Owners of small woodlots and thinning contractors must bring timber out of stands where a tractor is too wide and too heavy for the ground. They need a walk-behind tracked forestry carrier with a timber grapple. One person must be able to winch in a log, lift its end and move it out. With the loader taken off, the machine carries a load on the log bunk that dealers already sell, which turns on a 25 mm king pin.

It works in mud, rain and frost, from -20 to +35 °C, and must start after months in a shed without a battery. Travel must stop when the operator lets go. Dealers service it with ordinary hand tools. They already stock its engine: petrol, 6.3 kW and 19 Nm, at most 3,600 rpm, with a 25.4 mm shaft.

The maker is a small steel fabricator with a machine shop. It can pay for simple patterns and jigs, but not for moulds or press dies.

| Target | Limit |
|---|---|
| Volume | 100 a year |
| Works cost | 12,000 dollars at most |
| Width | 1,200 mm at most |
| Mass, empty, with loader | 600 kg at most |
| Load on the bunk | 1,100 kg |
| Mean ground pressure, laden | 40 kPa at most |
| Top speed | 5 to 8 km/h |
| Slope, laden | climb 25°, stand braked on 35° |
| Log end lifted | 150 kg |
| Logs gripped | 120 to 250 mm across |
| Reach on the ground | 0.8 m or more behind the deck |
| Winch | 8.8 kN, 20 m of 6 mm rope |
| Steering handle | steers with under 250 N; withstands 250 N sideways |

**Design reasoning**

**What the slope, the log and the rope ask for**

I allow 540 kg for the machine. Laden it is 1,640 kg, or 16.1 kN.
- Climbing 25° takes 6.8 kN, plus about 1.5 kN of rolling drag: 8.3 kN.
- Standing on 35° takes 9.2 kN.
- The log end is 1.5 kN, the rope 8.8 kN.

**Staying on top of soft ground**

1. *Two tracks, 380 wide, 700 between centres.* The machine is 1,080 wide. The road wheels span 632 mm of ground, so the mean pressure is 16.1 kN / (2 × 0.38 × 0.632 m²) = 34 kPa. Tracks 300 wide would give 42 kPa and fail.
2. *Four bogies that rock 8° each way.* Rigid axles would be simpler, but a stump would then lift most of a track off the ground. Slide rails carry each top run, so the track can run slack and leave the bogies free.
3. *A welded frame on two 40 × 120 × 6 spine rails.* The bunk load, taken as central on a 480 mm span, gives each rail 0.65 kNm. That is about 18 MPa even with the bolt holes taken out. Solid bars of that size would add about 53 kg for nothing.

**One engine for tracks, rope and oil**

4. *Belt variator and gearbox.* Two hydraulic track motors would steer as well, but they cost more and waste scarce power. The gears give 57/13 × 67/18 = 16.3:1. At 3,600 rpm and 1:1 in the variator, eight 63 mm track links a turn make 6.7 km/h. In low ratio I count on 750 Nm after losses. At 80.3 mm radius that is 9.3 kN, against the 8.3 kN needed.
5. *Dog clutches for steering.* With a differential, one slipping track would stop the drive. Here the tiller draws one dog out; its cone then seats in a fixed shoe and brakes that track. Each fixed dog's spline can carry the full 750 Nm, at about 110 MPa on hardened flanks if three quarters of them bear. The dogs' flanks have 7° of draft, which eases them out under load.
6. *A spring-applied brake on the reverse cluster.* That shaft is always in mesh with the lay wheel, so the brake also holds in neutral. Two pads give 2 × 0.4 × 1,300 N × 0.052 m × 16.3 = 880 Nm; 35° needs 740 Nm. The drive lever lifts the brake before it opens the throttle, so letting go stops the machine.

**Lifting a log end without a crane**

7. *A frame that tilts over the rear.* A slewing crane with 150 kg at 2 m to the side puts 2.2 kNm over the track's edge. The empty machine resists with 2.8 kNm, which leaves too little for the boom and a slope. The tilting frame lowers the grapple 0.96 m behind its pivot.
8. *One cylinder for tool mount and tilt.* The mount slides 290 mm and pulls the frame through two links, which saves a second cylinder and its valve section. At full tilt the load, the grapple and the frame need about 1.8 kNm. A 40 mm bore at 140 bar pulls 18.5 kN through the links at a lever of 127 mm: 2.35 kNm. A 32 mm bore would give 1.5 kNm and fail. A counterbalance valve holds the frame if a hose bursts.
9. *Jaws that pass each other.* One cylinder turns the outer jaw, and crossed links turn the inner one. The tips open about 450 mm.

**Pulling without stalling or dropping**

10. *A belt-driven drum.* It runs off the gearbox input, so it works in neutral. A hydraulic winch would need a motor and more oil. Rope on the bare drum pulls at 33 mm: 8.8 kN is 290 Nm, or 48 Nm at the pinion after 6:1. The pulley slips at 52 Nm. Freewheels let the pinion haul in while a spring brake holds the rope with about 11 kN.
11. *A tower of 50 × 50 × 8 tube with a swivelling sheave.* The sheave lifts the rope over obstacles and takes it from any side. The thick wall is for bending: 8.8 kN acts more than 0.2 m above the socket.

**Making a hundred a year**

- *Frame, loader, guards:* S355 tube sawn square or mitred, and laser-cut plate, welded and painted; the decks are punched and folded DC01 sheet. The loader's pivot sleeves are reamed after welding, because welding pulls them.
- *Gearbox halves:* grey iron, sand-cast with 2° of draft, then milled. A pattern is affordable, and a welded case would still need the same boring.
- *Gearbox gears and dogs:* 16MnCr5, hobbed or milled and case-hardened. The winch's gear pair is 42CrMo4, hardened by induction. Teeth that slide into mesh are pointed.
- *Road wheels, idlers, drive wheels:* nylon, turned or milled from rod, because a mould is out of reach. Steel hubs carry the drive wheels' torque.
- *Pins:* 42CrMo4, turned and zinc plated, mostly 16 mm with one size of clip.
- *Bought:* engine, variator, tracks, bearings, calipers, pump, valve, cylinders, rope and hand winch.

**Oil, cables and no battery**

Hand levers work the valve, and the magneto feeds the ignition. The 5 cc pump gives 18 l/min, of which a regulator lets 4 l/min through to the cylinders. The loader thus takes 5.5 s to come back; at full flow it would slam back in 1.2 s. The grapple's hoses have quick couplers and a free loop at the tilt pivot. Throttle, brake and stop lines run down the tiller.

**Assembly and service**

1. Weld and finish the frames; slide in the tool mount.
2. Hang the bogies; fit idlers and wheels.
3. Build the gearbox on the bench and bolt it to the frame.
4. Add dogs, steering brakes, axles, yoke and skid plate.
5. Fit engine frame, guard with winch, engine, belts and pump.
6. Fit bow, tiller, tower, loader and grapple; lay on the tracks, then hoses and cables.

Tilt, bogie, jaw and steering pivots take grease. Washers on the shoe's bolts take up 1.5 mm of lining wear. The idlers are levered back and pinned in 6 mm steps.

**Check against the brief**

- Volume: the processes need no moulds or press dies; the shop's hours for 100 a year have to be worked out.
- Works cost: not costed; that has to be done, against 12,000 dollars, before release. The shared cylinder, dog steering, belt winch and turned nylon wheels serve it.
- Width: met, 1,080 mm.
- Mass: not shown. The 540 kg are an allowance against 600 kg; the pieces' masses have to be added up, and the machine weighed.
- Bunk load: met standing on the level; to be tested on slopes and rough ground. On a slope the load's height presses harder on the rear blocks, which has to be worked out first. The mount plate has a 25 mm hole for the king pin; its clearance has to be set from a dealer's bunk. The guide's 6 mm lip carries 3.6 kN × 10 mm over a 60 mm block, which is about 100 MPa; a 4 mm lip would see about 250 MPa. If it gives, the mount plate settles on the deck 3 mm below.
- Ground pressure: met, 34 kPa mean.
- Speed: met, 6.7 km/h.
- Climbing 25°: the drive has the force; grip is to be tested.
- Standing on 35°: 880 against 740 Nm, to be tested with wet pads, for the tracks' grip, and with a high load for balance.
- Log end: the cylinder lifts it, but at full pressure it pulls the guide's upper lips with up to 4.4 kN a block in mid-stroke. In 4 mm walls that would be about 300 MPa, too near the yield of 355 MPa with a log in the air, so the guides have 6 mm walls, which bring it to about 120 MPa. At full reach it puts 2.0 kNm behind the rear road wheels, and the machine may sit back on its idlers; to be tested.
- Log sizes: the opening of about 450 mm takes a 250 mm log; grip on 120 mm logs is to be tested.
- Reach: met, about 1.0 m behind the deck. The open tips stop about 20 and 45 mm above level ground, low enough to go round a log.
- Winch: 8.8 kN is met on the bare drum only, with the tower down; the full drum pulls about 5.2 kN, and the buyer must say whether a bare-drum rating will do. From the tower, a side pull of about 2.3 kN tips the empty machine, so heavy pulls need a tie to a tree. That keeps the machine light and narrow, but whether owners can work so is an open question to the buyer. A forgotten tie must not tip it, and that need is missed. A catch has to block the winch lever until the tie draws its shackle taut; how it feels the tie at each height of the tower, and still lets the tower lift out, has to be worked out. Even light pulls then need a tie, and its safe angles are to be tested. At the full 8.8 kN to the side, a level tie takes about 7.5 kN. On an upright 8 mm lug the shackle could not turn to the side, and that pull at its end, 74 mm from the tower, would bring up to 750 MPa. The lug therefore lies flat round the tower's front, and the shackle turns toward the tie on an upright bolt: about 32 MPa. Up and down the flat lug is weak: 7.5 kN from straight ahead, sloping by 20°, would bring up to 300 MPa, so the tie must run nearly level.
- Handle: 250 N sideways is met: it bends the 34 × 3 tiller tube to about 170 MPa, under half its yield. I estimate 115 N to free a dog under 375 Nm and 200 N to brake a track; both are to be tested.
- Weather: not shown. The pump always turns with the crankshaft, so its oil has to be chosen to let the engine be pulled over at -20 °C and still serve at +35 °C. Mud and ice on brakes and cables are to be tested.
- Starting: recoil starter and magneto need no battery; a start after months in a shed is to be tried.
- Hand tools: spanners, hexagon keys and pliers undo the screws and clips; how a dealer changes pressed bearings has to be settled.

The model that follows still has a winch lever that works untied. That holds up its release, since it can bring down the machine.

design.py (build123d, millimetres) builds the pieces and their assembly, and ends with product, the parts list, where each made piece names the folder of its shop programs. Its other words: bodies: what moves as one, the first standing still; joins: how the copies of a body hold; joints: a tree, each at 0 in the pose drawn; stops: copies that meet at the end of a range; loops: pins that close a linkage; couples: gears, screws, belts and cables; followers: pushed along until they touch; rolls: how it runs on the floor; springs: their two ends; cables: drawn only; order: each copy with the way it comes from, and how far; show: about six seconds of the product at work; along: threaded on before the wire is fixed; bends: pressed aside as the other moves; carries: the load of its use; yearly: how many are made in a year; spec: the ratings, loads, sizes and flows of such a product; drives: what moves each axis; tools: tool points with their payload. Part 1 of 7:

FILE: design.py
"""Tracked forestry carrier with a tilting loader and a timber grapple."""

import math
import re
from functools import cache

from build123d import *


# Places are (u, y, w): u forward along the deck, y to the left, w up from the deck's top.
PITCH, DECK_HEIGHT = 7, 322
SIDES = (-1, 1)  # right, left

# Stock sections
RAIL_TUBE = dict(type="box", w=40, h=120, wall=6, r=9)
STUB_TUBE = dict(type="box", w=40, h=80, wall=6, r=9)
TUBE_60 = dict(type="box", w=60, h=60, wall=4, r=6)
TUBE_60_40 = dict(type="box", w=60, h=40, wall=4, r=6)
REAR_BAR_TUBE = dict(type="box", w=60, h=40, wall=6, r=9)
TOWER_TUBE = dict(type="box", w=50, h=50, wall=8, r=12)
STRUT_TUBE = dict(type="box", w=40, h=40, wall=5, r=7.5)
TUBE_50 = dict(type="box", w=50, h=50, wall=4, r=6)
TUBE_50_40 = dict(type="box", w=50, h=40, wall=4, r=6)
TUBE_40 = dict(type="box", w=40, h=40, wall=4, r=6)
TUBE_40_30 = dict(type="box", w=40, h=30, wall=4, r=6)
TUBE_30 = dict(type="box", w=30, h=30, wall=4, r=6)
TUBE_25 = dict(type="box", w=25, h=25, wall=2.5, r=4)
TANK_TUBE = dict(type="box", w=120, h=180, wall=5, r=7.5)
OUTRIGGER_TUBE = dict(type="box", w=30, h=50, wall=5, r=7.5)
BUMPER_TUBE = dict(type="tube", d=42, wall=6)
JAW_TUBE = dict(type="tube", d=38, wall=6.5)
AXLE_TUBE = dict(type="tube", d=48, wall=6)
SPACER_TUBE = dict(type="tube", d=25, wall=2)
SLIDE_TUBE = dict(type="tube", d=22, wall=2)
SLEEVE_TUBE, SLEEVE_HOLE = dict(type="tube", d=16, wall=2.5), 16.25  # welded through a hollow section, where an M10 bolt clamps it
GUIDE_CHANNEL = dict(type="channel", w=50, h=25, wall=6)
BLOCK_BAR = dict(type="rect", w=26, h=37, r=1)
SHEATH_BAR = dict(type="rect", w=30, h=16, r=1)
SWIVEL_BAR = dict(type="rect", w=50, h=32, r=1)
STAY_ROD = dict(type="round", d=12)
PITCHES = {5: 0.8, 6: 1, 8: 1.25, 10: 1.5, 12: 1.75, 16: 2}
CLEAR = {5: 5.5, 6: 6.6, 8: 9, 10: 11, 12: 13.5, 16: 17.5}
PIN, SMALL_PIN, PIN_PLAY, END_PLAY, CLIP_PLAY = 16, 10, 0.1, 0.5, 0.8  # a pin is 0.8 longer under its clip than the welded and coated fork that it crosses
CLIPS = {PIN: (12, 23, 1.3), SMALL_PIN: (7, 14, 0.9)}  # DIN 6799: groove, outside, thickness
NIPPLE, GREASE_WAY, BUSH_LENGTH, LINK_BUSH = 6, 3, 20, (PIN, 18, 10)  # grease nipples DIN 71412 M6, and the cross holes that they feed
TIGHT, NYLON_FIT, JOURNAL_FIT, INSERT_SEAT = 0.04, 0.09, 0.012, 71.98  # bushes; outer rings and hubs in nylon; m5 under inner rings; M7 round the insert bearing. Shoulders trap them all

# Chassis and deck
DECK_T, DECK_IN, DECK_OUT, DECK_REAR, DECK_FRONT, DECK_CORNER, DECK_SKIRT = 4, 116, 515, -89, 1045, 95, 36
DIMPLE, DIMPLE_H, DIMPLE_FIRST, DIMPLE_PITCH, DIMPLE_COUNT = 10, 2, (10, 224), (51, 52), (19, 6)
RAIL_Y, RAIL_REAR, RAIL_FRONT, RAIL_W = 130, -84, 1035, -64
RAIL_IN, RAIL_OUT = RAIL_Y - 20, RAIL_Y + 20
BUMPER, SPIGOT = (-105, -21), (29.7, 90)  # each pivot plate has a spigot in the bumper's end
OUTRIGGERS_U = (-69, 240, 545, 850, 985)
STUBS_U, STUB_W, CROSS_U = (115, 535), -164, 1015
ANCHOR_U, TIE = -54, (535, -105)
BEAM_REAR, BEAM_FRONT = 25, 1115
FLANGE_T, FLANGE_SCREWS_W, CASE_SCREW_Y = 10, (-104, -225), 28
GUARD_TIE, GUARD_LUG_T, TIE_GAP = (CROSS_U, -96), 20, 1  # the winch sides reach down to lugs on the cross tube

# Running gear
TRACK_Y, TRACK_WIDTH, CARCASS, CLEAT_H, TRACK_LINKS, LUG_Y, LUG_H, LUG_WIDTH = 350, 380, 8, 22, 46, 127.5, 14, 26
SMALL_WHEEL, LARGE_WHEEL, END_WHEEL, WHEEL_WIDTH, TREAD, WHEEL_DISH, IDLER_WIDTH = 150, 200, 154, 85, 26, 4, 40
AXLE_W, DRIVE_U, IDLER_U = -178, 1165, -18
BOGIE_BASE, FIRST_WHEELS_X, BOGIE_ROCK = 210, (248, 672), 8
WHEEL_SEAT, IDLER_SEAT, CAP_LENGTH = 85, 70, 12  # from the track's middle
WHEEL_BEARING = (20, 42, 12, 27)  # 6004: bore, outside, width, inner ring
CRADLE_Y, CRADLE_R, HANGER_Y, STOP_LENGTH = 16, 26, 28, 60
IDLER_PIN_U, SLIDER_REAR, SLIDER_FRONT, LOCK_PIN, IDLER_AXLE = 144, -45, 230, 12, 28
BEAM_STEP, SLIDER_STEP = 24, 18  # a bar levers the idler back by hand, and the two rows of holes pin it in steps of 6; the slack of the last step leaves the bogies free to rock
SLIDE_Y, SLIDE_ENDS, SLIDE_BRACKETS_U = 90, (90, 1014), (210, 600, 990)  # two rails carry each top run, however slack, and keep its lugs 8 above the stubs
SPROCKET_Y, SPROCKET_WIDTH, SPROCKET_DISC, SPROCKET_TEETH = 162, 50, 18, 8
HEX_AXLE, AXLE_IN, AXLE_OUT, PILOT, PILOT_LENGTH, INSERT_HALF = 30, 95.5, TRACK_Y + SPROCKET_Y, 12, 14, 20
SPROCKET_HUB, HUB_END, HUB_HEX, HOLDER_R = 66, 80, 41, 50

# Gearbox, clutches and steering
FINAL_MODULE, FINAL_TEETH, FINAL_SHIFT, LAY_ANGLE = 2.5, (13, 57), 0.4, 20
FIRST_MODULE, FIRST_TEETH, REVERSE_TEETH, INPUT_ANGLE, BACKLASH = 2, (18, 67), 24, 35, 0.12
CASE_REAR, CASE_FRONT, CASE_TOP, CASE_BOTTOM, CASE_INSIDE, CASE_HALF, CASE_BOSS, CASE_DRAFT, CASE_STOCK = 1045, 1390, -35, -263, 47, 55, 70, 2, 3.5
CASE_BOLTS = ((1062, -165), (1160, -52), (1318, -51), (1374, -168), (1275, -241), (1098, -243))
CASE_DOWELS, DOWEL_D, DOWEL_DEPTH, DOWEL_SLOT = ((1060, -135), (1372, -218)), 8, 12, 10  # both are pressed into the left half; the right half takes the front one in a slot this long
TOP_SCREWS_U, NOSE_SCREWS_W, OIL_PLUGS, BOSS_SCREWS = (1120, 1275), (-135, -195), ((1125, -100), (1140, -238), (1097, -172)), ((1250, -85), (1275, -66))  # plugs: filler, drain, level
OUTPUT_BEARING, LAY_BEARING, INPUT_BEARING, REVERSE_BEARING = (30, 55, 13, 39), (20, 47, 14, 28.6), (17, 40, 12, 24.4), (17, 35, 10, 22.8)  # NJ1006, NJ204, 6203, 6003
OUTPUT_SEAL, SHAFT_SEAL, ROD_SEAL = (30, 42, 7), (17, 30, 7), (12, 19, 5)
LAY_KEY, SMALL_KEY, PULLEY_KEY, PULLEY_KEY_Y = (8, 7, 32), (5, 5, 40), (5, 5, 22), 85  # DIN 6885
FINAL_HEX, FINAL_FACES, FLATS_PLAY = 31, (-40, -10), 0.1
DOG_SPLINE, DOG_SPLINE_PLAY, DOG_SEAT, DOG_BACK, DOG_SPIGOT = (1, 27, 0.45), 0.06, 68, 71, 33  # module, teeth and shift: 750 Nm presses the hardened flanks with 110 MPa
NECK_D, NECK_END, NECK_R = 25.2, 80, 1.5  # the hob runs out here
INPUT_HEX, INPUT_LEFT, PINION_Y, PINION_WIDTH, SHIFT_REACH, BRAKE_END, BRAKE_KEY_Y, REVERSE_FACES = 19, 154, 2, 15, 53, -116, -94, (28, 43)
POINT_R, TIP_CHAMFER = 3.3, 1.5  # a cone in each gap points the ends of the teeth that slide into mesh
DISC_D, DISC_FACES, CALIPER_ANGLE, CALIPER_R, CALIPER_OUT, RELEASE_ARM = 125, (-96, -86), 140, 52, -142, 40
NEUTRAL, SHIFT_TRAVEL, DETENT_R, DETENT_BALL, DETENT_HOLE = 17, 33, 40, 6, 5
SHIFT_ROD, ROD_RIGHT, ROD_LEFT, ROD_PIN_Y, LEVER_PIVOT = 12, -128, 71, -120, (-103.5, -5)
DOG_D, DOG_BORE, DOG_FACE, DOG_H, DOG_COUNT, DOG_GAP, DOG_DRAFT, DOG_TRAVEL, DOG_END = 80, 52, 93, 8, 3, 84, 7, 9, 139
SPLINE, SPLINE_END, SPLINE_PLAY, SEAT_T = (1.5, 30), 138, 0.15, 4  # module and teeth
CONE, CONE_D, CONE_START, CONE_END, SHOE_IN, SHOE_D, LINING_D = 15, 76, 132, 148, 142, 100, 79
DOG_FLANGE, SLINGER, SLINGER_END = 127, (59, 54), 168  # the dog's skirt leads the spline's grease past the lining, and throws it off beyond the bracket
GROOVE_Y, GROOVE_WIDTH, GROOVE_D, BRACKET_Y, BRACKET_BOLTS_Y, SHOE_CIRCLE = 115, 16.4, 58, 158, (193, 223), 45
BRACKET_NOSE, BRACKET_HALF = 44, 57  # inside the track's loop, so that the track can wander past it
CRANK_U, CRANK_Y, CRANK_ARM_W, ROD_Y, CRANK_PIN_U, ROD_FREE, ROD_SLOT = 1226, 136, 45, 68, 1231, 1.2, 21.5
FORK_WASHER = (6.4, 17, 3)  # DIN 7349: with the arm it is 1 thicker than the plain 8 of a KR16's stud, so that the nut clamps
STEER_U, STEER_LUGS_W, LOCK_U = 1428, (-104, -226.5), 1462
TILLER_PIVOT, TILLER_D, TILLER_RANGE, INDEX_ANGLE, INDEX_R, TILLER_STOP_R = (1550, -45), 34, (-19, 70), 120, 64, 44
TILLER_BENDS, TILLER_END, TILLER_LEAN, TILLER_TOP = ((0, 190, 0), (-25, 190, 528), (50, 0, 766)), -158, 27, 650
HANDLE_D, HANDLE_CORNERS, HANDLE_COLLAR = 22, ((350, 28), (430, 28), (661, 200)), (298, 338)

# Engine, belts and pump
ENGINE, ENGINE_FOOT, FOOT_BOLTS, ENGINE_PLATE_T, PTO_Y = (1225, 108), 133, (98, 66), 10, 72
STANDOFF_R, STANDOFF_ANGLES, GUARD_Y, PUMP_Y, RIM_DEPTH, COVER_T = 80, (30, 110, 190), 179, 190, 99, 2
VARIATOR_Y, PRIMARY_R, SECONDARY_R, WINCH_BELT_Y = 127, 21, 71, 88
PULLEY_R, WINCH_PULLEY_R, WINCH_BELT, WINCH_HEX = 34, 84, (13, 9), 14  # under the belt of pulleys SPA 80 and SPA 180
VALVE, VALVE_BOLTS, GUARD_POST = (1250, 250), ((-35, 0), (35, 0)), (1368, -5)
PUMP_PILOT, PUMP_BOLTS, STANDOFF_HEX, STANDOFF_SPIGOT = 25.4, [(i * 26, k * 36) for i in SIDES for k in SIDES], 19, 12  # group 1 flange, 52 x 72
INCH, CRANK_END, COUPLING_WEB, COUPLING_FACE = 25.4, 161, (162, 166.5), 179  # the end screw draws the web toward the shaft's end, and so clamps the variator's pulley on its shoulder
CRANK_THREAD = dict(d=3 / 8 * INCH, pitch=INCH / 24)  # 3/8-24 UNF
HEAVY_WASHER = (8.4, 21, 4)  # DIN 7349, over each standoff's spigot
LEG_FOOT_U, LEG_HEAD, SHELF_REAR, SHELF_FRONT, STAY_ENDS = 1402, (1448, 345), 1392, 1592, (215, 1565)
HAND_WINCH, HAND_CRANK, HAND_WINCH_BOLTS_U, SHELF_PULLEY = (1505, 465), (1574, 432), (1462, 1552), (1418, 370)

# Load guard, power winch and tower
GUARD_U, HOOP_D, HOOP_Y, HOOP_LOW, HOOP_TOP, HOOP_BEND, GUARD_T = 872, 28, 462, 17, 462, 70, 5
SLOT, SLOT_COLUMNS, SLOT_ROWS, WINDOW = (42, 14), (85, 150, 215, 280, 345), range(60, 430, 33), (90, 165)
UPRIGHT_SLOT = (SLOT_COLUMNS[1], (SLOT_ROWS[7] + SLOT_ROWS[8]) / 2)  # in the place of two
BASE_BOLTS_U, BASE_T = (905, 955), 8
HOSE_PORT, HOSE_LOOP_SIZE = (172, 228, 54, 32), (38, 40)
DRUM, WINCH_TEETH, WINCH_ANGLE, WINCH_PLATES_Y, WINCH_TOP = (952, 95), (12, 72), 10, (-70, 68), 200
DRUM_FLANGE, FAIRLEAD, FAIRLEAD_D, ROPE = (144, 4), (910, 179), 36, 6  # the flanges stand two ropes above the fifth layer
CORE_D, DRUM_HEX, GEAR_WIDTH, ANCHOR_T, ANCHOR_R, THRUST_T = 60, 50, 20, 12, 34, 2
FREEWHEEL, BRAKE_SPACER, BRAKE_GRIP, BRAKE_LATCH = (17, 40, 12, 24.4), 6, (945, 385), 14  # CSK17
TENSION_PIVOT, LEVER_Y, LEVER_LEAN, LEVER_WIDTH, LEVER_THROW, LEVER_COIL_R, ROLLER, ROLLER_R = (945, 34), 112, 6, 26, 12, 15, (1120, -40), 31.5
ROLLER_SET, PAD_D, PAD_ANGLE = 16, 30, -65  # the roller's slot, each way, makes up for 12 of belt length
KEEPER_ANGLES, KEEPER_GAP, KEEPER_END, BELT_REST = (62, 244), 3, 98, (1215, -144)  # where the belt meets and leaves its drive pulley, and under its slack run
LEVER_LENGTH, LEVER_GRIP = 410, (965, 505)  # the hand stays above and outboard of the muffler
COLLAR_W, COVER_Y, COVER_TOP, COVER_SCREWS = 360, 106, 208, ((900, 226), (980, 226))
SWIVEL_D, SWIVEL_BORE, SWIVEL_REAR, KEEPER, TOWER_EYE = 52, 36, 838, (855, 672), (972, 600)
TOWER_U, SOCKET_TOP, TOWER_TOP, TOWER_PIN_W, TOWER_STEP, SWIVEL_U, SHEAVE = 925, 506, 688, 423, 55, 874, (900, 743)
SHEAVE_D, SHEAVE_ROOT, SHEAVE_BEARING = 66, 54, (20, 37, 17, 25)  # NA4904, as in the drum
GUIDE_PINS, GUIDE_GAP, BLOCK_GAP = ((-17, 135), (-47, 122)), 28, 18
BOW_START, BOW_SLOPE, BOW_D, BOW_CORNERS = (912, 365), 22, 25, ((0, 467), (125, 467), (440, 295), (586, 90))
BOW_STRIP, STRIP_ALONG = (14, 50, 3), 90  # it hangs on the bow's left side
TOOLBOX, TOOLBOX_W, TOOLBOX_T = (116, -420, -200), (70, 405), 2
LID_SCREW = (58, 391)
TANK_Y, TANK_W, SUCTION, PORT_BORES = 335, (52, 384), (-35, 30), (16, 10)  # suction, return
FILTER_PORT, RETURN_MOUTH, DRAIN = 14, (100, -33), (30, 0)  # from the filter's foot
SHEATH, SHEATH_SIZE, SHEATH_ROWS = (1178, -318, 225), (92, 325), (-150, 75, 150)
TOOLBOX_BOLTS = [(y, w) for y in (-390, -247) for w in (110, 318)]
TANK_BOLTS = [(y, w) for y in (232, 437) for w in (110, 341)]

# Tool mount and loader
MOUNT_REAR, MOUNT_FRONT, MOUNT_HALF, MOUNT_W, MOUNT_STROKE = 520, 850, 190, 9, 290
RAM_W, RAM_BASE_U, RAM_EYE_U, LUG_REACH, EYE_WIDTH = -45, 8, 735, 32, 30
GUIDE_U, GUIDE_W, CHEEK_Y, BLOCKS_U = (200, 880), -33, 73, (620, 815)
LINK_FOOT_U, LINK_HEAD, LINK_Y, LINK_TIE = 560, (15, 45), 63.5, 110
PORTS, ELBOW_H, ELBOW, JAW_ELBOWS, BLOCK_PORTS = (38, 26), 33, 22, (-25, -15), (36, 70)
TILT_PIVOT, PLATE_BOLTS, PIVOT_T, DOUBLER_T, TILT_LUG_Y = (-159, -34), ((-40, -21), (0, -21)), 12, 10, 485
FRAME_W, STRUT_REAR, STRUT_SLOPE, CROSSBARS_U, FRAME_BRACE = 42, (-180, 490), 0.5, (-47, 281, 540), (135, 197)
POST_U, POST_Y, JIB_W, JIB_TIP, KNEE = 728, 37, 897, 332, 168
HANGER, HANGER_SWING, GRAPPLE_TURN, HANGER_LENGTH, HANGER_PIN = (303, 847), 11, 12, 137.5, -98

# Grapple: (a, y, h) from the hanger's pin, a along the jaws' pins
HEAD_T, HEAD_TOP, HEAD_SHOULDER, HEAD_HALF = 8, (58, -142), -192, 93
JAW_Y, JAW_H, JAW_T, INNER_JAW_A, OUTER_JAW_A, JAW_OPEN = 90, -285, 10, 108, 119, 85
JAW_RAM_BASE, EAR, SYNC_ARMS, SYNC_A = (112, -224), (50, 137.5), ((52, 115), (45, -160)), 136
OUTER_TUBE, INNER_TUBE = (-48, -64), (56, -78)
OUTER_TIP, INNER_TIP = ((125, -172), (196, -122)), ((-165, -207), (-260, -122))


def polar(r, angle, centre=(0, 0)):
    return (centre[0] + r * math.cos(math.radians(angle)), centre[1] + r * math.sin(math.radians(angle)))


def heading(p, q):
    return math.degrees(math.atan2(q[1] - p[1], q[0] - p[0]))


def less(p, q):
    return tuple(a - b for a, b in zip(p, q))


def from_ground(x, z):
    return polar(math.hypot(x, z - DECK_HEIGHT), heading((0, DECK_HEIGHT), (x, z)) - PITCH)


def meshed(angle, teeth, mate, towards):
    """Where a tooth of the mating gear points, if one of this gear points at angle."""
    return towards + 180 + 180 / mate - (angle - towards) * teeth / mate


# Sizes that follow from those above
WHEEL_Z = CLEAT_H + CARCASS + SMALL_WHEEL / 2
BOGIE_ANGLES = (-PITCH, math.degrees(math.asin((LARGE_WHEEL - SMALL_WHEEL) / 2 / BOGIE_BASE)) - PITCH)
BOGIES = [polar(BOGIE_BASE / 2, a, from_ground(x, WHEEL_Z)) for x, a in zip(FIRST_WHEELS_X, BOGIE_ANGLES)]
ROAD_AXLES = [polar(k * BOGIE_BASE / 2, a, p) for p, a in zip(BOGIES, BOGIE_ANGLES) for k in (-1, 1)]
OUTPUT, IDLER = (DRIVE_U, AXLE_W), (IDLER_U, AXLE_W)
LAY = polar(FINAL_MODULE * sum(FINAL_TEETH) / 2, LAY_ANGLE, OUTPUT)
FIRST_CENTRES = FIRST_MODULE * sum(FIRST_TEETH) / 2
INPUT = polar(FIRST_CENTRES, INPUT_ANGLE, LAY)
REVERSE_ANGLE = INPUT_ANGLE - 2 * math.degrees(math.asin(FIRST_MODULE * (FIRST_TEETH[0] + REVERSE_TEETH) / 4 / FIRST_CENTRES))
REVERSE, SHIFT = polar(FIRST_CENTRES, REVERSE_ANGLE, LAY), polar(SHIFT_REACH, INPUT_ANGLE, INPUT)
LAY_PHASE = meshed(0, FINAL_TEETH[1], FINAL_TEETH[0], LAY_ANGLE)
INPUT_PHASE = meshed(LAY_PHASE, FIRST_TEETH[1], FIRST_TEETH[0], INPUT_ANGLE)
REVERSE_PHASE = meshed(LAY_PHASE, FIRST_TEETH[1], FIRST_TEETH[0], REVERSE_ANGLE)
CLUSTER_TWIST = (REVERSE_PHASE - meshed(INPUT_PHASE, FIRST_TEETH[0], REVERSE_TEETH, heading(INPUT, REVERSE))) % (360 / REVERSE_TEETH)
WINCH_PINION = polar(FIRST_MODULE * sum(WINCH_TEETH) / 2, WINCH_ANGLE, DRUM)
ROLLER_ENGAGED = polar(math.dist(TENSION_PIVOT, ROLLER), heading(TENSION_PIVOT, ROLLER) - LEVER_THROW, TENSION_PIVOT)
DRAG_PAD = polar(WINCH_PULLEY_R + WINCH_BELT[1] + PAD_D / 2, PAD_ANGLE, WINCH_PINION)
BELT_KEEPERS = [*(polar(PULLEY_R + WINCH_BELT[1] + KEEPER_GAP + STAY_ROD["d"] / 2, a, INPUT) for a in KEEPER_ANGLES), BELT_REST]
WINCH_BRAKE_Y = WINCH_PLATES_Y[0] - 4 + CASE_BOSS  # its caliper has the sizes of the gearbox's, and sits this much further out
WINCH_BRAKE_SCREWS = [less(WINCH_PINION, less(REVERSE, p)) for p in BOSS_SCREWS]
STANDOFFS = [polar(STANDOFF_R, a) for a in STANDOFF_ANGLES]
ENGINE_PLATE_TOP, SHELF_TOP, GUARD_FACE = CASE_TOP + ENGINE_PLATE_T, LEG_HEAD[1] + 50, GUARD_U + GUARD_T / 2
LEG_FOOT = (LEG_FOOT_U, ENGINE_PLATE_TOP)
LEG_LEAN = 90 - heading(LEG_FOOT, LEG_HEAD)
STRUT_ANGLE = math.degrees(math.atan(STRUT_SLOPE))
SLIDE_W = STUB_W + (STUB_TUBE["h"] + SLIDE_TUBE["d"]) / 2
ARM_W = AXLE_W - CRANK_ARM_W
ROD_W, CROSS_W = ARM_W + 6.5, ARM_W + 13
FORK_ROLLER = (DRIVE_U - CRANK_U, GROOVE_Y - CRANK_Y)
GUARD_LUGS_Y = (WINCH_PLATES_Y[0] - 4 - TIE_GAP - GUARD_LUG_T / 2, WINCH_PLATES_Y[1] + 4 + GUARD_LUG_T / 2)
BOGIE_GRIP, CRANK_GRIP, ROD_GRIP, STEERING_GRIP, DRUM_GRIP, RAM_GRIP, LINK_GRIP, HANGER_GRIP = (
    fork + CLIP_PLAY for fork in (2 * HANGER_Y + 6, 2 * CRANK_ARM_W + 23, 12.5, STEER_LUGS_W[0] - STEER_LUGS_W[1] + 8, WINCH_PLATES_Y[1] - WINCH_PLATES_Y[0] + 8, EYE_WIDTH + 2 * END_PLAY + 20, 27, TUBE_50["w"]))
JAW_GRIPS = [2 * a + JAW_T + CLIP_PLAY + END_PLAY for a in (OUTER_JAW_A, INNER_JAW_A)]
LINK_LENGTH = math.dist(LINK_HEAD, (LINK_FOOT_U, RAM_W))
OUTER_PIVOT, INNER_PIVOT = (-JAW_Y, JAW_H), (JAW_Y, JAW_H)
JAW_EYE, SYNC_OUTER, SYNC_INNER = polar(*EAR, OUTER_PIVOT), polar(*SYNC_ARMS[0], OUTER_PIVOT), polar(*SYNC_ARMS[1], INNER_PIVOT)
JAW_STROKE = math.dist(JAW_EYE, JAW_RAM_BASE) - math.dist(polar(EAR[0], EAR[1] - JAW_OPEN, OUTER_PIVOT), JAW_RAM_BASE)


def strut_y(u):
    return STRUT_REAR[1] - STRUT_SLOPE * (u - STRUT_REAR[0])


def crossbar_half(u):
    return strut_y(u) - 20 / math.cos(math.radians(STRUT_ANGLE))


def leg_front(w):
    """The front face of the winch leg, at height w."""
    return (LEG_FOOT_U + (w - ENGINE_PLATE_TOP) * math.tan(math.radians(LEG_LEAN)) + 15 / math.cos(math.radians(LEG_LEAN)), w)


BOW_REACH = (leg_front(BOW_START[1])[0] - BOW_START[0] + BOW_D / 2 / math.cos(math.radians(LEG_LEAN))) * math.cos(math.radians(LEG_LEAN)) / math.cos(math.radians(BOW_SLOPE - LEG_LEAN))
BOW_NOSE, BOW_BOLT = polar(BOW_REACH, -BOW_SLOPE, BOW_START), polar(20, -BOW_SLOPE, BOW_START)
NOSE_BOLT = polar(30, 270 - LEG_LEAN, polar(BOW_D / 2, 180 - LEG_LEAN, BOW_NOSE))  # on the leg's face, under the bow
BOW_HALF = [*BOW_CORNERS[:-1], (BOW_REACH, BOW_CORNERS[-1][1])]
BOW_PATH = [*((s, -y, 0) for s, y in BOW_HALF), *((s, y, 0) for s, y in BOW_HALF[::-1])]
HOOP_PATH = [(0, y, w) for y, w in ((-38, HOOP_TOP), (-HOOP_Y, HOOP_TOP), (-HOOP_Y, HOOP_LOW), (HOOP_Y, HOOP_LOW), (HOOP_Y, HOOP_TOP), (38, HOOP_TOP))]
TILLER_TIP = polar(TILLER_TOP, 90 + TILLER_LEAN, TILLER_BENDS[-1][::2])
TILLER_PATH = [(0, TILLER_END, 0), *TILLER_BENDS, (TILLER_TIP[0], 0, TILLER_TIP[1])]
HANDLE_PATH = [*((s, -y, 0) for s, y in HANDLE_CORNERS), *((s, y, 0) for s, y in HANDLE_CORNERS[::-1])]
STAY = (leg_front(STAY_ENDS[0]), (STAY_ENDS[1], LEG_HEAD[1]))


# ---------------------------------------------------------------- sketches
U, Y, W = Vector(1, 0, 0), Vector(0, 1, 0), Vector(0, 0, 1)
CUT, FAR = Mode.SUBTRACT, 1500
VIEWS = {"u": (Plane.YZ, U), "y": (Plane.XZ, Y), "w": (Plane.XY, W)}  # sketches are (y, w), (u, w) and (u, y)


def corner(before, at, after, r):
    """Start, middle and end of the arc of radius r in a corner; a negative r gives a chamfer's ends."""
    a, b = (before - at).normalized(), (after - at).normalized()
    half = math.radians(a.get_angle(b)) / 2
    leg = r / math.tan(half) if r > 0 else -r
    return at + a * leg, at + (a + b).normalized() * (r / math.sin(half) - r), at + b * leg


def route(points, radii, close=False):
    """Lines through the points, with the corners rounded."""
    turns = [corner(points[k - 1], p, points[(k + 1) % len(points)], r) if r else (p, p, p) for k, (p, r) in enumerate(zip(points, radii))]
    edges = []
    for k, ((a, mid, b), r) in enumerate(zip(turns, radii)):
        if r:
            edges.append(Edge.make_three_point_arc(a, mid, b) if r > 0 else Edge.make_line(a, b))
        if (close or k + 1 < len(turns)) and (turns[(k + 1) % len(turns)][0] - b).length > 1e-6:
            edges.append(Edge.make_line(b, turns[(k + 1) % len(turns)][0]))
    return Wire(edges)


def outline(*corners):
    """A polygon; a third number rounds its corner, or chamfers it if negative."""
    return Face(route([Vector(*c[:2]) for c in corners], [c[2] if len(c) > 2 else 0 for c in corners], True))


def oblong(x0, x1, y0, y1, r=0):
    return outline((x0, y0, r), (x1, y0, r), (x1, y1, r), (x0, y1, r))


def disc(d, at=(0, 0)):
    return Face(Wire.make_circle(d / 2, Plane((*at, 0))))


def hexagon(across):
    return outline(*(polar(across / math.sqrt(3), 60 * k) for k in range(6)))


def loop(*wheels):
    """The taut band round circles (x, y, r), taken anticlockwise."""
    normals = [heading(a, b) - math.degrees(math.acos((a[2] - b[2]) / math.dist(a[:2], b[:2]))) for a, b in zip(wheels, wheels[1:] + wheels[:1])]
    edges = []
    for k, c in enumerate(wheels):
        start, end, following = normals[k - 1], normals[k - 1] + (normals[k] - normals[k - 1]) % 360, wheels[(k + 1) % len(wheels)]
        if c[2]:
            edges.append(Edge.make_three_point_arc(*(polar(c[2], a, c) for a in (start, (start + end) / 2, end))))
        edges.append(Edge.make_line(polar(c[2], end, c), polar(following[2], end, following)))
    return Wire(edges)


def hull(*wheels):
    return Face(loop(*wheels))


def slot(p, q, d):
    return hull((*p, d / 2), (*q, d / 2))


def arc_slot(r, start, end, d):
    ends = [Edge.make_three_point_arc(polar(r - d / 2, a), polar(d / 2, a + turn, polar(r, a)), polar(r + d / 2, a)) for a, turn in ((start, -90), (end, 90))]
    return Face(Wire([*ends, *(Edge.make_three_point_arc(*(polar(r + k * d / 2, a) for a in (start, (start + end) / 2, end))) for k in (-1, 1))]))


def involute(module, teeth, shift=0, twist=0, play=0):
    """A spur gear of 20 degrees, a tooth on +x; with play, the hole that it slides in."""
    pitch, angle = module * teeth / 2, math.radians(20)
    base, tip, root = pitch * math.cos(angle), pitch + module * (1 + shift) + play, pitch - module * (1.25 - shift) + play
    thick = module * (math.pi / 2 + 2 * shift * math.tan(angle)) - BACKLASH + 2 * play

    def half(r):
        rolled = math.acos(min(base / r, 1))
        return math.degrees(thick / 2 / pitch + math.tan(angle) - angle - math.tan(rolled) + rolled)

    low, edges = max(base, root), []
    for k in range(teeth):
        middle = twist + 360 * k / teeth
        for side in (-1, 1):
            edges.append(Edge.make_three_point_arc(*(polar(r, middle + side * half(r)) for r in (low, (low + tip) / 2, tip))))
            if low > root:
                edges.append(Edge.make_line(polar(root, middle + side * half(low)), polar(low, middle + side * half(low))))
        edges.append(Edge.make_three_point_arc(*(polar(tip, middle + side * half(tip)) for side in (-1, 0, 1))))
        edges.append(Edge.make_three_point_arc(*(polar(root, middle + a) for a in (half(low), 180 / teeth, 360 / teeth - half(low)))))
    return Face(Wire(edges))


def section(kind):
    if kind["type"] in ("round", "tube"):
        return Face(disc(kind["d"]).outer_wire(), [disc(kind["d"] - 2 * kind["wall"]).outer_wire()] if "wall" in kind else [])
    w, h, wall = kind["w"] / 2, kind["h"] / 2, kind.get("wall", 0)
    if kind["type"] == "channel":
        return outline((-w, 0), (w, 0), (w, 2 * h), (w - wall, 2 * h), (w - wall, wall), (wall - w, wall), (wall - w, 2 * h), (-w, 2 * h))
    return Face(oblong(-w, w, -h, h, kind["r"]).outer_wire(), [oblong(wall - w, w - wall, wall - h, h - wall, kind["r"] - wall).outer_wire()] if wall else [])


# ---------------------------------------------------------------- features, used inside BuildPart
def slab(sketch, start, end, way="w", mode=Mode.ADD):
    plane, along = VIEWS[way]
    extrude([(plane * face).translate(along * start) for face in (sketch if isinstance(sketch, list) else [sketch])], end - start, dir=along, mode=mode)


def plate(sketch, t, way="y"):
    slab(sketch, -t / 2, t / 2, way)


def window(sketch, way="y"):
    slab(sketch, -FAR, FAR, way, CUT)


def holes(d, spots, way="y"):
    window([disc(d, p) for p in spots], way)


def block(u0, u1, y0, y1, w0, w1, r=0):
    lump = Solid.make_box(u1 - u0, y1 - y0, w1 - w0, Plane((u0, y0, w0)))
    add(lump.fillet(r, lump.edges()) if r else lump)


def rod(d, start, end, mode=Mode.ADD):
    add(Solid.make_cylinder(d / 2, math.dist(start, end), Plane(tuple(start), z_dir=Vector(end) - Vector(start))), mode=mode)


def lathe(*profile, mode=Mode.ADD):
    """Revolves (diameter, z, corner) points about z."""
    revolve(Plane.XZ * outline(*((p[0] / 2, *p[1:]) for p in profile)), Axis.Z, mode=mode)


def ring(outside, bore, start, end, edge=0.5):
    lathe((bore, start, -edge * bool(bore)), (outside, start, -edge), (outside, end, -edge), (bore, end, -edge * bool(bore)))


def drilled(d, mouth, into, depth):
    """A blind hole that ends in the drill's point."""
    shape = outline((0, 0), (d / 2, 0), (d / 2, depth), (0, depth + 0.3 * d))
    add(Solid.revolve(Plane.XZ * shape, 360, Axis.Z).moved(Plane(tuple(mouth), z_dir=into).location), mode=CUT)


def tapped(size, mouth, into, depth):
    """A blind thread, with its core hole three pitches deeper."""
    drilled(size - PITCHES[size], mouth, into, depth + 3 * PITCHES[size])
    rod(size, mouth, Vector(mouth) + Vector(into) * depth, CUT)


def stock(kind, length, start=0, end=0):
    """A sawn length along x, its ends mitred about z."""
    slab(section(kind), -100, length + 100, "u")
    for x, angle, out in ((0, start, -1), (length, end, 1)):
        lean = 100 * math.tan(math.radians(angle))
        window(outline((x - lean, -100), (x + lean, 100), (x + out * 400, 100), (x + out * 400, -100)), "w")


def pipe(d, wall, corners, r):
    path = route([Vector(p) for p in corners], [0, *[r] * (len(corners) - 2), 0])
    sweep(Plane(path @ 0, z_dir=path % 0) * section(dict(type="tube", d=d, wall=wall) if wall else dict(type="round", d=d)), path)


def folded(corners, t, r, spans, way="y"):
    """Sheet folded along its middle line; spans: where its edges lie along the bends, one pair or a pair for each corner."""
    plane, along = VIEWS[way]
    points, spans = [plane.from_local_coords(p) for p in corners], spans if isinstance(spans, list) else [spans] * len(corners)
    turns = [(points[0],) * 3, *(corner(*points[k - 1 : k + 2], r + t / 2) for k in range(1, len(points) - 1)), (points[-1],) * 3]
    normals = [(b - a).normalized().cross(along) * (t / 2) for a, b in zip(points, points[1:])]
    for k, normal in enumerate(normals):
        a, b = turns[k][2] - normal, turns[k + 1][0] - normal
        flat = Wire.make_polygon([a + along * spans[k][0], a + along * spans[k][1], b + along * spans[k + 1][1], b + along * spans[k + 1][0]])
        extrude(Face(flat), t, dir=normal.normalized())
        if k:
            across = (normals[k - 1], (normals[k - 1] + normal).normalized() * (t / 2), normal)
            arcs = [[p + n * side + along * spans[k][0] for p, n in zip(turns[k], across)] for side in (-1, 1)]
            bend = Wire([*(Edge.make_three_point_arc(*arc) for arc in arcs), *(Edge.make_line(arcs[0][i], arcs[1][i]) for i in (0, 2))])
            extrude(Face(bend), spans[k][1] - spans[k][0], dir=along)


def teeth(module, count, start, end, shift=0, twist=0):
    """Cuts the gaps of a spur gear into a blank."""
    slab(Face(disc(module * (count + 8)).outer_wire(), [involute(module, count, shift, twist).outer_wire()]), start, end, "w", CUT)


def tooth_gaps(module, count, twist=0):
    return [polar(module * count / 2, twist + 360 * (k + 0.5) / count) for k in range(count)]


def point_teeth(module, count, face, out, twist=0, angle=90):
    """Points the teeth's ends in a face that looks toward out * z."""
    slope = math.tan(math.radians(angle / 2))
    cone = Solid.revolve(Plane.XZ * outline((0, -POINT_R / slope), (POINT_R, 0), (POINT_R, 1), (0, 1)), 360, Axis.Z)
    add([cone.moved(Plane((*p, face), x_dir=(*p, 0), z_dir=(0, 0, out)).location) for p in tooth_gaps(module, count, twist)], mode=CUT)


def keyseat(key, shaft, middle):
    width, height, length = key
    slab(slot((0, middle - (length - width) / 2), (0, middle + (length - width) / 2), width), key_floor(key, shaft), shaft, "u", CUT)


def key_floor(key, shaft):
    return shaft / 2 - {5: 3, 7: 4}[key[1]]


def keyway_top(key, shaft):
    return key_floor(key, shaft) + key[1] + 0.3


def keyway(key, shaft):
    window(oblong(0, keyway_top(key, shaft), -key[0] / 2, key[0] / 2), "w")


# ---------------------------------------------------------------- pieces that come in several sizes
def length_of(kind, length, start=0, end=0):
    with BuildPart() as part:
        stock(kind, length, start, end)
    return part.part


def sleeve(outside, bore, length):
    with BuildPart() as part:
        ring(outside, bore, -length / 2, length / 2)
    return part.part


def pin_tip(d, grip):
    return grip + CLIPS[d][2] + 3.5


def groove_and_tip(d, grip):
    """The far end of a pin: a groove for its clip, and a lead-in."""
    groove, _, thick = CLIPS[d]
    shank, tip = d - PIN_PLAY, pin_tip(d, grip)
    return (shank, grip), (groove, grip), (groove, grip + thick + 0.05), (shank, grip + thick + 0.05), (shank, tip, -1), (0, tip)


def clip_pin(d, grip, *ways):
    """ways: the grease comes out this far under the head; the first is fed from the head, a second from the tip."""
    with BuildPart() as part:
        lathe((0, -4), (d * 1.5, -4, -1), (d * 1.5, 0), (d - PIN_PLAY, 0), *groove_and_tip(d, grip))
        for z, end, into in zip(ways, (-4, pin_tip(d, grip)), (W, -W)):
            drilled(NIPPLE - PITCHES[NIPPLE], (0, 0, end), into, abs(z - end) + GREASE_WAY)
            tapped(NIPPLE, (0, 0, end), into, 8)
            holes(GREASE_WAY, [(0, z)])
    return part.part


def weld_stud(foot, shoulder, grip):
    """A foot in the plate's hole, a shoulder, and a journal with a clip's groove."""
    with BuildPart() as part:
        lathe((0, -foot), (PIN - PIN_PLAY, -foot, -1), (PIN - PIN_PLAY, 0), (24, 0), (24, shoulder), (PIN - PIN_PLAY, shoulder), *groove_and_tip(PIN, shoulder + grip))
    return part.part


def flat(sketch, t, way="y"):
    with BuildPart() as part:
        plate(sketch, t, way)
    return part.part


# ---------------------------------------------------------------- chassis
def make_spine_rail():
    with BuildPart() as part:
        stock(RAIL_TUBE, RAIL_FRONT - RAIL_REAR)
        holes(SLEEVE_HOLE, [(u - RAIL_REAR, 0) for u in BASE_BOLTS_U], "w")
    return part.part


def make_rail_sleeve():
    return length_of(SLEEVE_TUBE, RAIL_TUBE["h"])


def make_track_beam():
    with BuildPart() as part:
        stock(TUBE_50, BEAM_FRONT - BEAM_REAR)
        holes(LOCK_PIN + 0.5, [(IDLER_PIN_U - BEAM_REAR + k * BEAM_STEP, 0) for k in (-1, 0, 1)])
    return part.part


def make_stub():
    return length_of(STUB_TUBE, TRACK_Y - 25 - RAIL_IN)


def make_cross_tube():
    half = TRACK_Y - 25
    with BuildPart() as part:
        stock(STUB_TUBE, 2 * half)
        holes(SLEEVE_HOLE, [(half + s * y, AXLE_W - STUB_W) for s in SIDES for y in BRACKET_BOLTS_Y])
    return part.part


def make_cross_sleeve():
    return length_of(SLEEVE_TUBE, STUB_TUBE["w"])


def make_slide_rail():
    """The track's smooth inside runs on it, between the rows of lugs; its ends slope down."""
    return length_of(SLIDE_TUBE, SLIDE_ENDS[1] - SLIDE_ENDS[0], 60, -60)


def make_slide_bracket():
    """Holds the outer rail out from the track beam."""
    beam, seat = TUBE_50["h"] / 2, (SLIDE_Y, SLIDE_W - AXLE_W)
    with BuildPart() as part:
        plate(outline((0, beam), (beam, beam), (beam, -12), (SLIDE_Y + 11, seat[1] - 20, 6), (SLIDE_Y + 11, seat[1] - 7), (SLIDE_Y - 14, seat[1] - 7, 4), (0, beam + 10, 4)), 8, "u")
        holes(SLIDE_TUBE["d"], [seat], "u")
    return part.part


def make_guard_lug():
    foot = STUB_W + STUB_TUBE["h"] / 2 - GUARD_TIE[1]
    with BuildPart() as part:
        plate(outline((-20, foot), (20, foot), (20, 20, 16), (-20, 20, 16)), GUARD_LUG_T)
        holes(16, [(0, 0)])
    return part.part


def make_anchor_tube():
    return length_of(TUBE_60, 2 * RAIL_IN)


def make_tie():
    return length_of(TUBE_40, 2 * RAIL_IN)


def make_rear_outrigger():
    """Welded along the bumper: together they carry the loader's pivot to the rail."""
    return length_of(OUTRIGGER_TUBE, DECK_OUT - 2 * DECK_T - RAIL_OUT)


def make_outrigger():
    return length_of(TUBE_30, DECK_OUT - 2 * DECK_T - RAIL_OUT)


def make_front_outrigger():
    return length_of(TUBE_30, DECK_OUT - DECK_CORNER - RAIL_OUT)


def make_bumper():
    return length_of(BUMPER_TUBE, 2 * (DECK_OUT - 2 * DECK_T))


def make_guide():
    return length_of(GUIDE_CHANNEL, GUIDE_U[1] - GUIDE_U[0])


def make_gearbox_flange():
    with BuildPart() as part:
        plate(oblong(-60, 60, -82, 78, 10), FLANGE_T, "u")
        holes(CLEAR[10], [(s * CASE_SCREW_Y, w - STUB_W) for s in SIDES for w in FLANGE_SCREWS_W], "u")
    return part.part


def make_ram_lug():
    with BuildPart() as part:
        plate(hull((0, 0, 21), (-LUG_REACH, 24, 0), (-LUG_REACH, -24, 0)), 10)
        holes(PIN, [(0, 0)])
    return part.part


def make_bearing_holder():
    with BuildPart() as part:
        plate(hull((0, 0, HOLDER_R), (BEAM_FRONT - DRIVE_U, 25, 0), (BEAM_FRONT - DRIVE_U, -25, 0)), 20, "w")
        holes(66, [(0, 0)], "w")
        slab(disc(INSERT_SEAT), -8, 10, "w", CUT)
    return part.part


DIMPLES = [(DIMPLE_FIRST[0] + i * DIMPLE_PITCH[0], DIMPLE_FIRST[1] + j * DIMPLE_PITCH[1]) for i in range(DIMPLE_COUNT[0]) for j in range(DIMPLE_COUNT[1])]
SKIRT_FRONT = DECK_FRONT - DECK_CORNER


def make_left_deck():
    edge, bend = DECK_OUT - DECK_T / 2, DECK_OUT - 2 * DECK_T
    with BuildPart() as part:
        folded([(DECK_IN, -DECK_T / 2), (edge, -DECK_T / 2), (edge, -DECK_SKIRT)], DECK_T, DECK_T, (DECK_REAR, SKIRT_FRONT), "u")
        slab(outline((SKIRT_FRONT, DECK_IN), (DECK_FRONT, DECK_IN), (DECK_FRONT, bend - DECK_CORNER), (SKIRT_FRONT, bend)), -DECK_T, 0)
        slab([disc(DIMPLE + DECK_T, p) for p in DIMPLES], 0, DIMPLE_H)
        holes(DIMPLE, DIMPLES, "w")
        holes(CLEAR[10], [(u, RAIL_Y) for u in BASE_BOLTS_U], "w")
        holes(CLEAR[10], PLATE_BOLTS)
    return part.part


def make_right_deck():
    with BuildPart() as part:
        add(make_left_deck())
        mirror(about=Plane.XZ, mode=Mode.REPLACE)
    return part.part


def make_deck_rim():
    front, inset, half = DECK_FRONT - DECK_T / 2, DECK_OUT - 2 * DECK_T - 2, (DECK_SKIRT - DECK_T) / 2
    with BuildPart() as part:
        folded([(SKIRT_FRONT + 2, inset - 2), (front, inset + SKIRT_FRONT - front), (front, RAIL_OUT)], DECK_T, DECK_T, (-half, half), "w")
    return part.part


def bogie_hanger(pivot):
    top = AXLE_W + 15 - pivot[1]
    with BuildPart() as part:
        plate(outline((-42, top, 5), (-42, 15, 20), (-20, -24, 18), (20, -24, 18), (42, 15, 20), (42, top, 5)), 6)
        holes(PIN, [(0, 0)])
    return part.part


def make_rear_hanger():
    return bogie_hanger(BOGIES[0])


def make_front_hanger():
    return bogie_hanger(BOGIES[1])


def make_bogie_stop():
    return flat(oblong(-STOP_LENGTH / 2, STOP_LENGTH / 2, -25, 25), 8, "w")


def make_pivot_plate():
    bolts = [less(p, TILT_PIVOT) for p in PLATE_BOLTS]
    with BuildPart() as part:
        plate(outline((-24, 38, 4), (-24, -24, 20), (45, -22, 60), (100, -4, 60), (183, -4, 6), (183, 32, 6)), PIVOT_T)
        holes(CLEAR[16], [(0, 0)])
        holes(CLEAR[12], [(40, 1)])
        holes(CLEAR[10], bolts)
    return part.part


def make_pivot_spigot():
    with BuildPart() as part:
        ring(SPIGOT[0], 0, 0, SPIGOT[1], 1)
    return part.part


def make_skirt_doubler():
    """Backs the deck's skirt under the pivot plate."""
    with BuildPart() as part:
        plate(oblong(OUTRIGGERS_U[0] + 15, 60, -DECK_SKIRT, -2 * DECK_T), DOUBLER_T)
        holes(CLEAR[10], PLATE_BOLTS)
    return part.part


HOSE_LOOP_PATH = [(0, s * HOSE_LOOP_SIZE[0], k * HOSE_LOOP_SIZE[1]) for s, k in ((-1, 0), (-1, 1), (1, 1), (1, 0))]


def make_hose_loop():
    with BuildPart() as part:
        pipe(6, 0, HOSE_LOOP_PATH, 12)
    return part.part


# ---------------------------------------------------------------- running gear
def make_cradle_plate():
    ends = [(k * BOGIE_BASE / 2, 0) for k in (-1, 1)]
    with BuildPart() as part:
        plate(slot(*ends, 2 * CRADLE_R), 8)
        holes(25.3, ends)
        holes(30.3, [(0, 0)])
    return part.part


def make_cradle_sleeve():
    return sleeve(30, 20, 50 - 2 * END_PLAY)


def make_cradle_bush():
    """One in each end of the sleeve; the room between them holds grease."""
    return sleeve(20 + TIGHT, PIN, BUSH_LENGTH)


def make_bogie_pin():
    return clip_pin(PIN, BOGIE_GRIP, HANGER_Y + 3)


def wheel_axle(d, seat, span):
    """Its shoulders bear on the inner rings only."""
    end, journal = seat + span, WHEEL_BEARING[0]
    half = [(d, seat, (25 - d) / 2), (journal, seat), (journal, end, -1), (0, end)]
    with BuildPart() as part:
        lathe(*((p[0], -p[1], *p[2:]) for p in half[::-1]), *half)
        for k in (-1, 1):
            tapped(12, (0, 0, k * end), (0, 0, -k), 24)
    return part.part

CAP_PLAY = 0.2  # the bolt seats on the axle, and leaves the nylon cap unloaded


def make_road_axle():
    return wheel_axle(25, WHEEL_SEAT, WHEEL_WIDTH - WHEEL_DISH + CAP_LENGTH + CAP_PLAY)


def make_idler_axle():
    return wheel_axle(IDLER_AXLE, IDLER_SEAT, IDLER_WIDTH - END_PLAY)


def bearing_seats(span):
    seat, width = WHEEL_BEARING[1] - NYLON_FIT, WHEEL_BEARING[2]
    return (seat, span, -0.5), (seat, span - width), (36, span - width), (36, width), (seat, width), (seat, 0, -0.5)


def road_wheel(d):
    floor = WHEEL_WIDTH - WHEEL_DISH
    with BuildPart() as part:
        lathe((d, 0, 5), (d, WHEEL_WIDTH, 5), (d - 18, WHEEL_WIDTH), (d - 26, floor), *bearing_seats(floor))
        lathe((d - 40, TREAD), (d, TREAD), (d, WHEEL_WIDTH - TREAD), (d - 40, WHEEL_WIDTH - TREAD), mode=CUT)  # the track's lugs run here
    return part.part


def make_road_wheel():
    return road_wheel(SMALL_WHEEL)


def make_front_road_wheel():
    return road_wheel(LARGE_WHEEL)


def make_idler():
    with BuildPart() as part:
        lathe((70, 0, -1), (70, 14, 3), (END_WHEEL, 14, 3), (END_WHEEL, IDLER_WIDTH, 3), *bearing_seats(IDLER_WIDTH))
    return part.part


def make_wheel_spacer():
    return length_of(SPACER_TUBE, WHEEL_WIDTH - WHEEL_DISH - 2 * WHEEL_BEARING[2])


def make_idler_spacer():
    return length_of(SPACER_TUBE, IDLER_WIDTH - 2 * WHEEL_BEARING[2])


def make_hub_cap():
    with BuildPart() as part:
        lathe((20.2, 0), (26, 0), (26, 1), (48, 1), (48, 4), (36, CAP_LENGTH, 2), (20.2, CAP_LENGTH))
    return part.part


def make_idler_slider():
    with BuildPart() as part:
        stock(TUBE_40, SLIDER_FRONT - SLIDER_REAR)
        holes(IDLER_AXLE, [(IDLER_U - SLIDER_REAR, 0)])
        holes(LOCK_PIN + 0.5, [(IDLER_PIN_U - SLIDER_REAR + k * SLIDER_STEP, 0) for k in range(-3, 3)])
    return part.part


def lug_gap():
    rim = END_WHEEL / 2
    return outline((rim + 12, -25), (rim + 12, 25), (rim - LUG_H - 3, 10, 6), (rim - LUG_H - 3, -10, 6))


def spoke_pocket():
    return outline((24, 0, 4), (67, -22.5, 5), (72, 0, 60), (67, 22.5, 5))


def make_drive_wheel():
    step, gap, pocket = 360 / SPROCKET_TEETH, lug_gap(), spoke_pocket()
    with BuildPart() as part:
        ring(END_WHEEL, 0, 0, SPROCKET_WIDTH)
        slab([gap.rotate(Axis.Z, k * step) for k in range(SPROCKET_TEETH)], SPROCKET_DISC, SPROCKET_WIDTH, "w", CUT)
        lathe((0, SPROCKET_WIDTH), (SPROCKET_HUB, SPROCKET_WIDTH), (SPROCKET_HUB, HUB_END), (0, HUB_END))
        slab([pocket.rotate(Axis.Z, k * step) for k in range(SPROCKET_TEETH)], 0, 9, "w", CUT)
        window(hexagon(HUB_HEX - NYLON_FIT), "w")
    return part.part


def make_drive_hub():
    """Pressed into the nylon wheel."""
    with BuildPart() as part:
        slab(hexagon(HUB_HEX), 0, HUB_END)
        window(hexagon(HEX_AXLE + 0.2), "w")
    return part.part


PILOT_TIP = DOG_FACE - PILOT_LENGTH + 3


def make_drive_axle():
    with BuildPart() as part:
        slab(hexagon(HEX_AXLE), AXLE_IN, AXLE_OUT)
        lathe((0, PILOT_TIP), (PILOT - PIN_PLAY, PILOT_TIP, -1), (PILOT - PIN_PLAY, AXLE_IN), (0, AXLE_IN))
        tapped(12, (0, 0, AXLE_OUT), (0, 0, -1), 26)
    return part.part


def make_axle_spacer():
    return length_of(AXLE_TUBE, SPROCKET_Y - HUB_END - INSERT_HALF)


# ---------------------------------------------------------------- gearbox
CASE_BOSSES = ((OUTPUT, 42), (LAY, 35), (INPUT, 31), (REVERSE, 26), (SHIFT, 15), *((p, 13) for p in OIL_PLUGS), *((p, 12) for p in BOSS_SCREWS))
CASE_SHAFTS = {OUTPUT: OUTPUT_BEARING, LAY: LAY_BEARING, INPUT: INPUT_BEARING, REVERSE: REVERSE_BEARING}
CASE_ORIGIN = (-OUTPUT[0], -OUTPUT[1], -2)


@cache
def case_room():
    room = outline((1077, -222, 10), (1103, -226, 12), (1125, -254, 14), (1225, -254, 60), (1250, -250, 8), (1262, -226, 10), (1300, -226, 12), (1320, -238, 8), (1360, -230, 8), (1360, -118, 8),
                   (1382, -108, 8), (1382, -43, 8), (1338, -43, 6), (1330, -66, 8), (1260, -66, 8), (1248, -44, 8), (1182, -44, 8), (1172, -66, 8), (1105, -66, 14), (1077, -98, 14))
    with BuildPart() as part:
        extrude(room.translate(CASE_ORIGIN), CASE_INSIDE + 2, dir=W, taper=CASE_DRAFT)
        fillet(part.edges().group_by(Axis.Z)[-1], 3)
    return part.part


@cache
def case_casting():
    """The right half as cast, open toward -z, with stock on the joint, the rear, the top and the front."""
    rear, front, top = CASE_REAR - CASE_STOCK, CASE_FRONT + CASE_STOCK, CASE_TOP + CASE_STOCK
    outside, room = outline((rear, -250, 10), (1100, CASE_BOTTOM, 60), (1230, CASE_BOTTOM, 150), (front, -238, 14), (front, top, 14), (1090, top, 20), (rear, -85, 20)), case_room()
    with BuildPart() as part:
        extrude(outside.translate(CASE_ORIGIN), CASE_HALF + 2, dir=W, taper=CASE_DRAFT)
        fillet(part.edges().group_by(Axis.Z)[-1], 4)
        for centre, r in CASE_BOSSES:
            with Locations((*less(centre, OUTPUT), CASE_HALF - 1)):
                Cone(r + 1, r, CASE_BOSS - CASE_HALF + 1, align=(Align.CENTER, Align.CENTER, Align.MIN))
        fillet([e for f in part.faces().filter_by(GeomType.CONE) if f.center().Z > CASE_HALF for e in f.edges().filter_by(GeomType.CIRCLE) if abs(e.center().Z - CASE_HALF) < 0.001], 2.5)
        add(room, mode=CUT)
    return part.part


def case_bores(spot, through):
    """Steps (diameter, depth from the joint) of the bore at a shaft; through: the shaft that leaves this half beside the output."""
    bearing, seal = CASE_SHAFTS[spot], {OUTPUT: OUTPUT_SEAL, through: SHAFT_SEAL}.get(spot)
    seat = CASE_INSIDE + bearing[2]
    return [(bearing[1] - TIGHT / 2 * (spot == OUTPUT), seat), *([(seal[1], seat + seal[2]), (seal[0] + 4, CASE_BOSS)] if seal else [(bearing[3] + 6, seat + 1)])]


CASE_THREADS = [*(((CASE_REAR, w), (1, 0)) for w in FLANGE_SCREWS_W), *(((u, CASE_TOP), (0, -1)) for u in TOP_SCREWS_U), *(((CASE_FRONT, w), (-1, 0)) for w in NOSE_SCREWS_W)]


def dowel_hole(p):
    return disc(DOWEL_D, less(p, OUTPUT))


def dowel_slot():
    """It points at the rear dowel, so the front one only keeps the right half from turning."""
    return slot(*(polar(k * (DOWEL_SLOT - DOWEL_D) / 2, heading(*CASE_DOWELS), less(CASE_DOWELS[1], OUTPUT)) for k in SIDES), DOWEL_D)
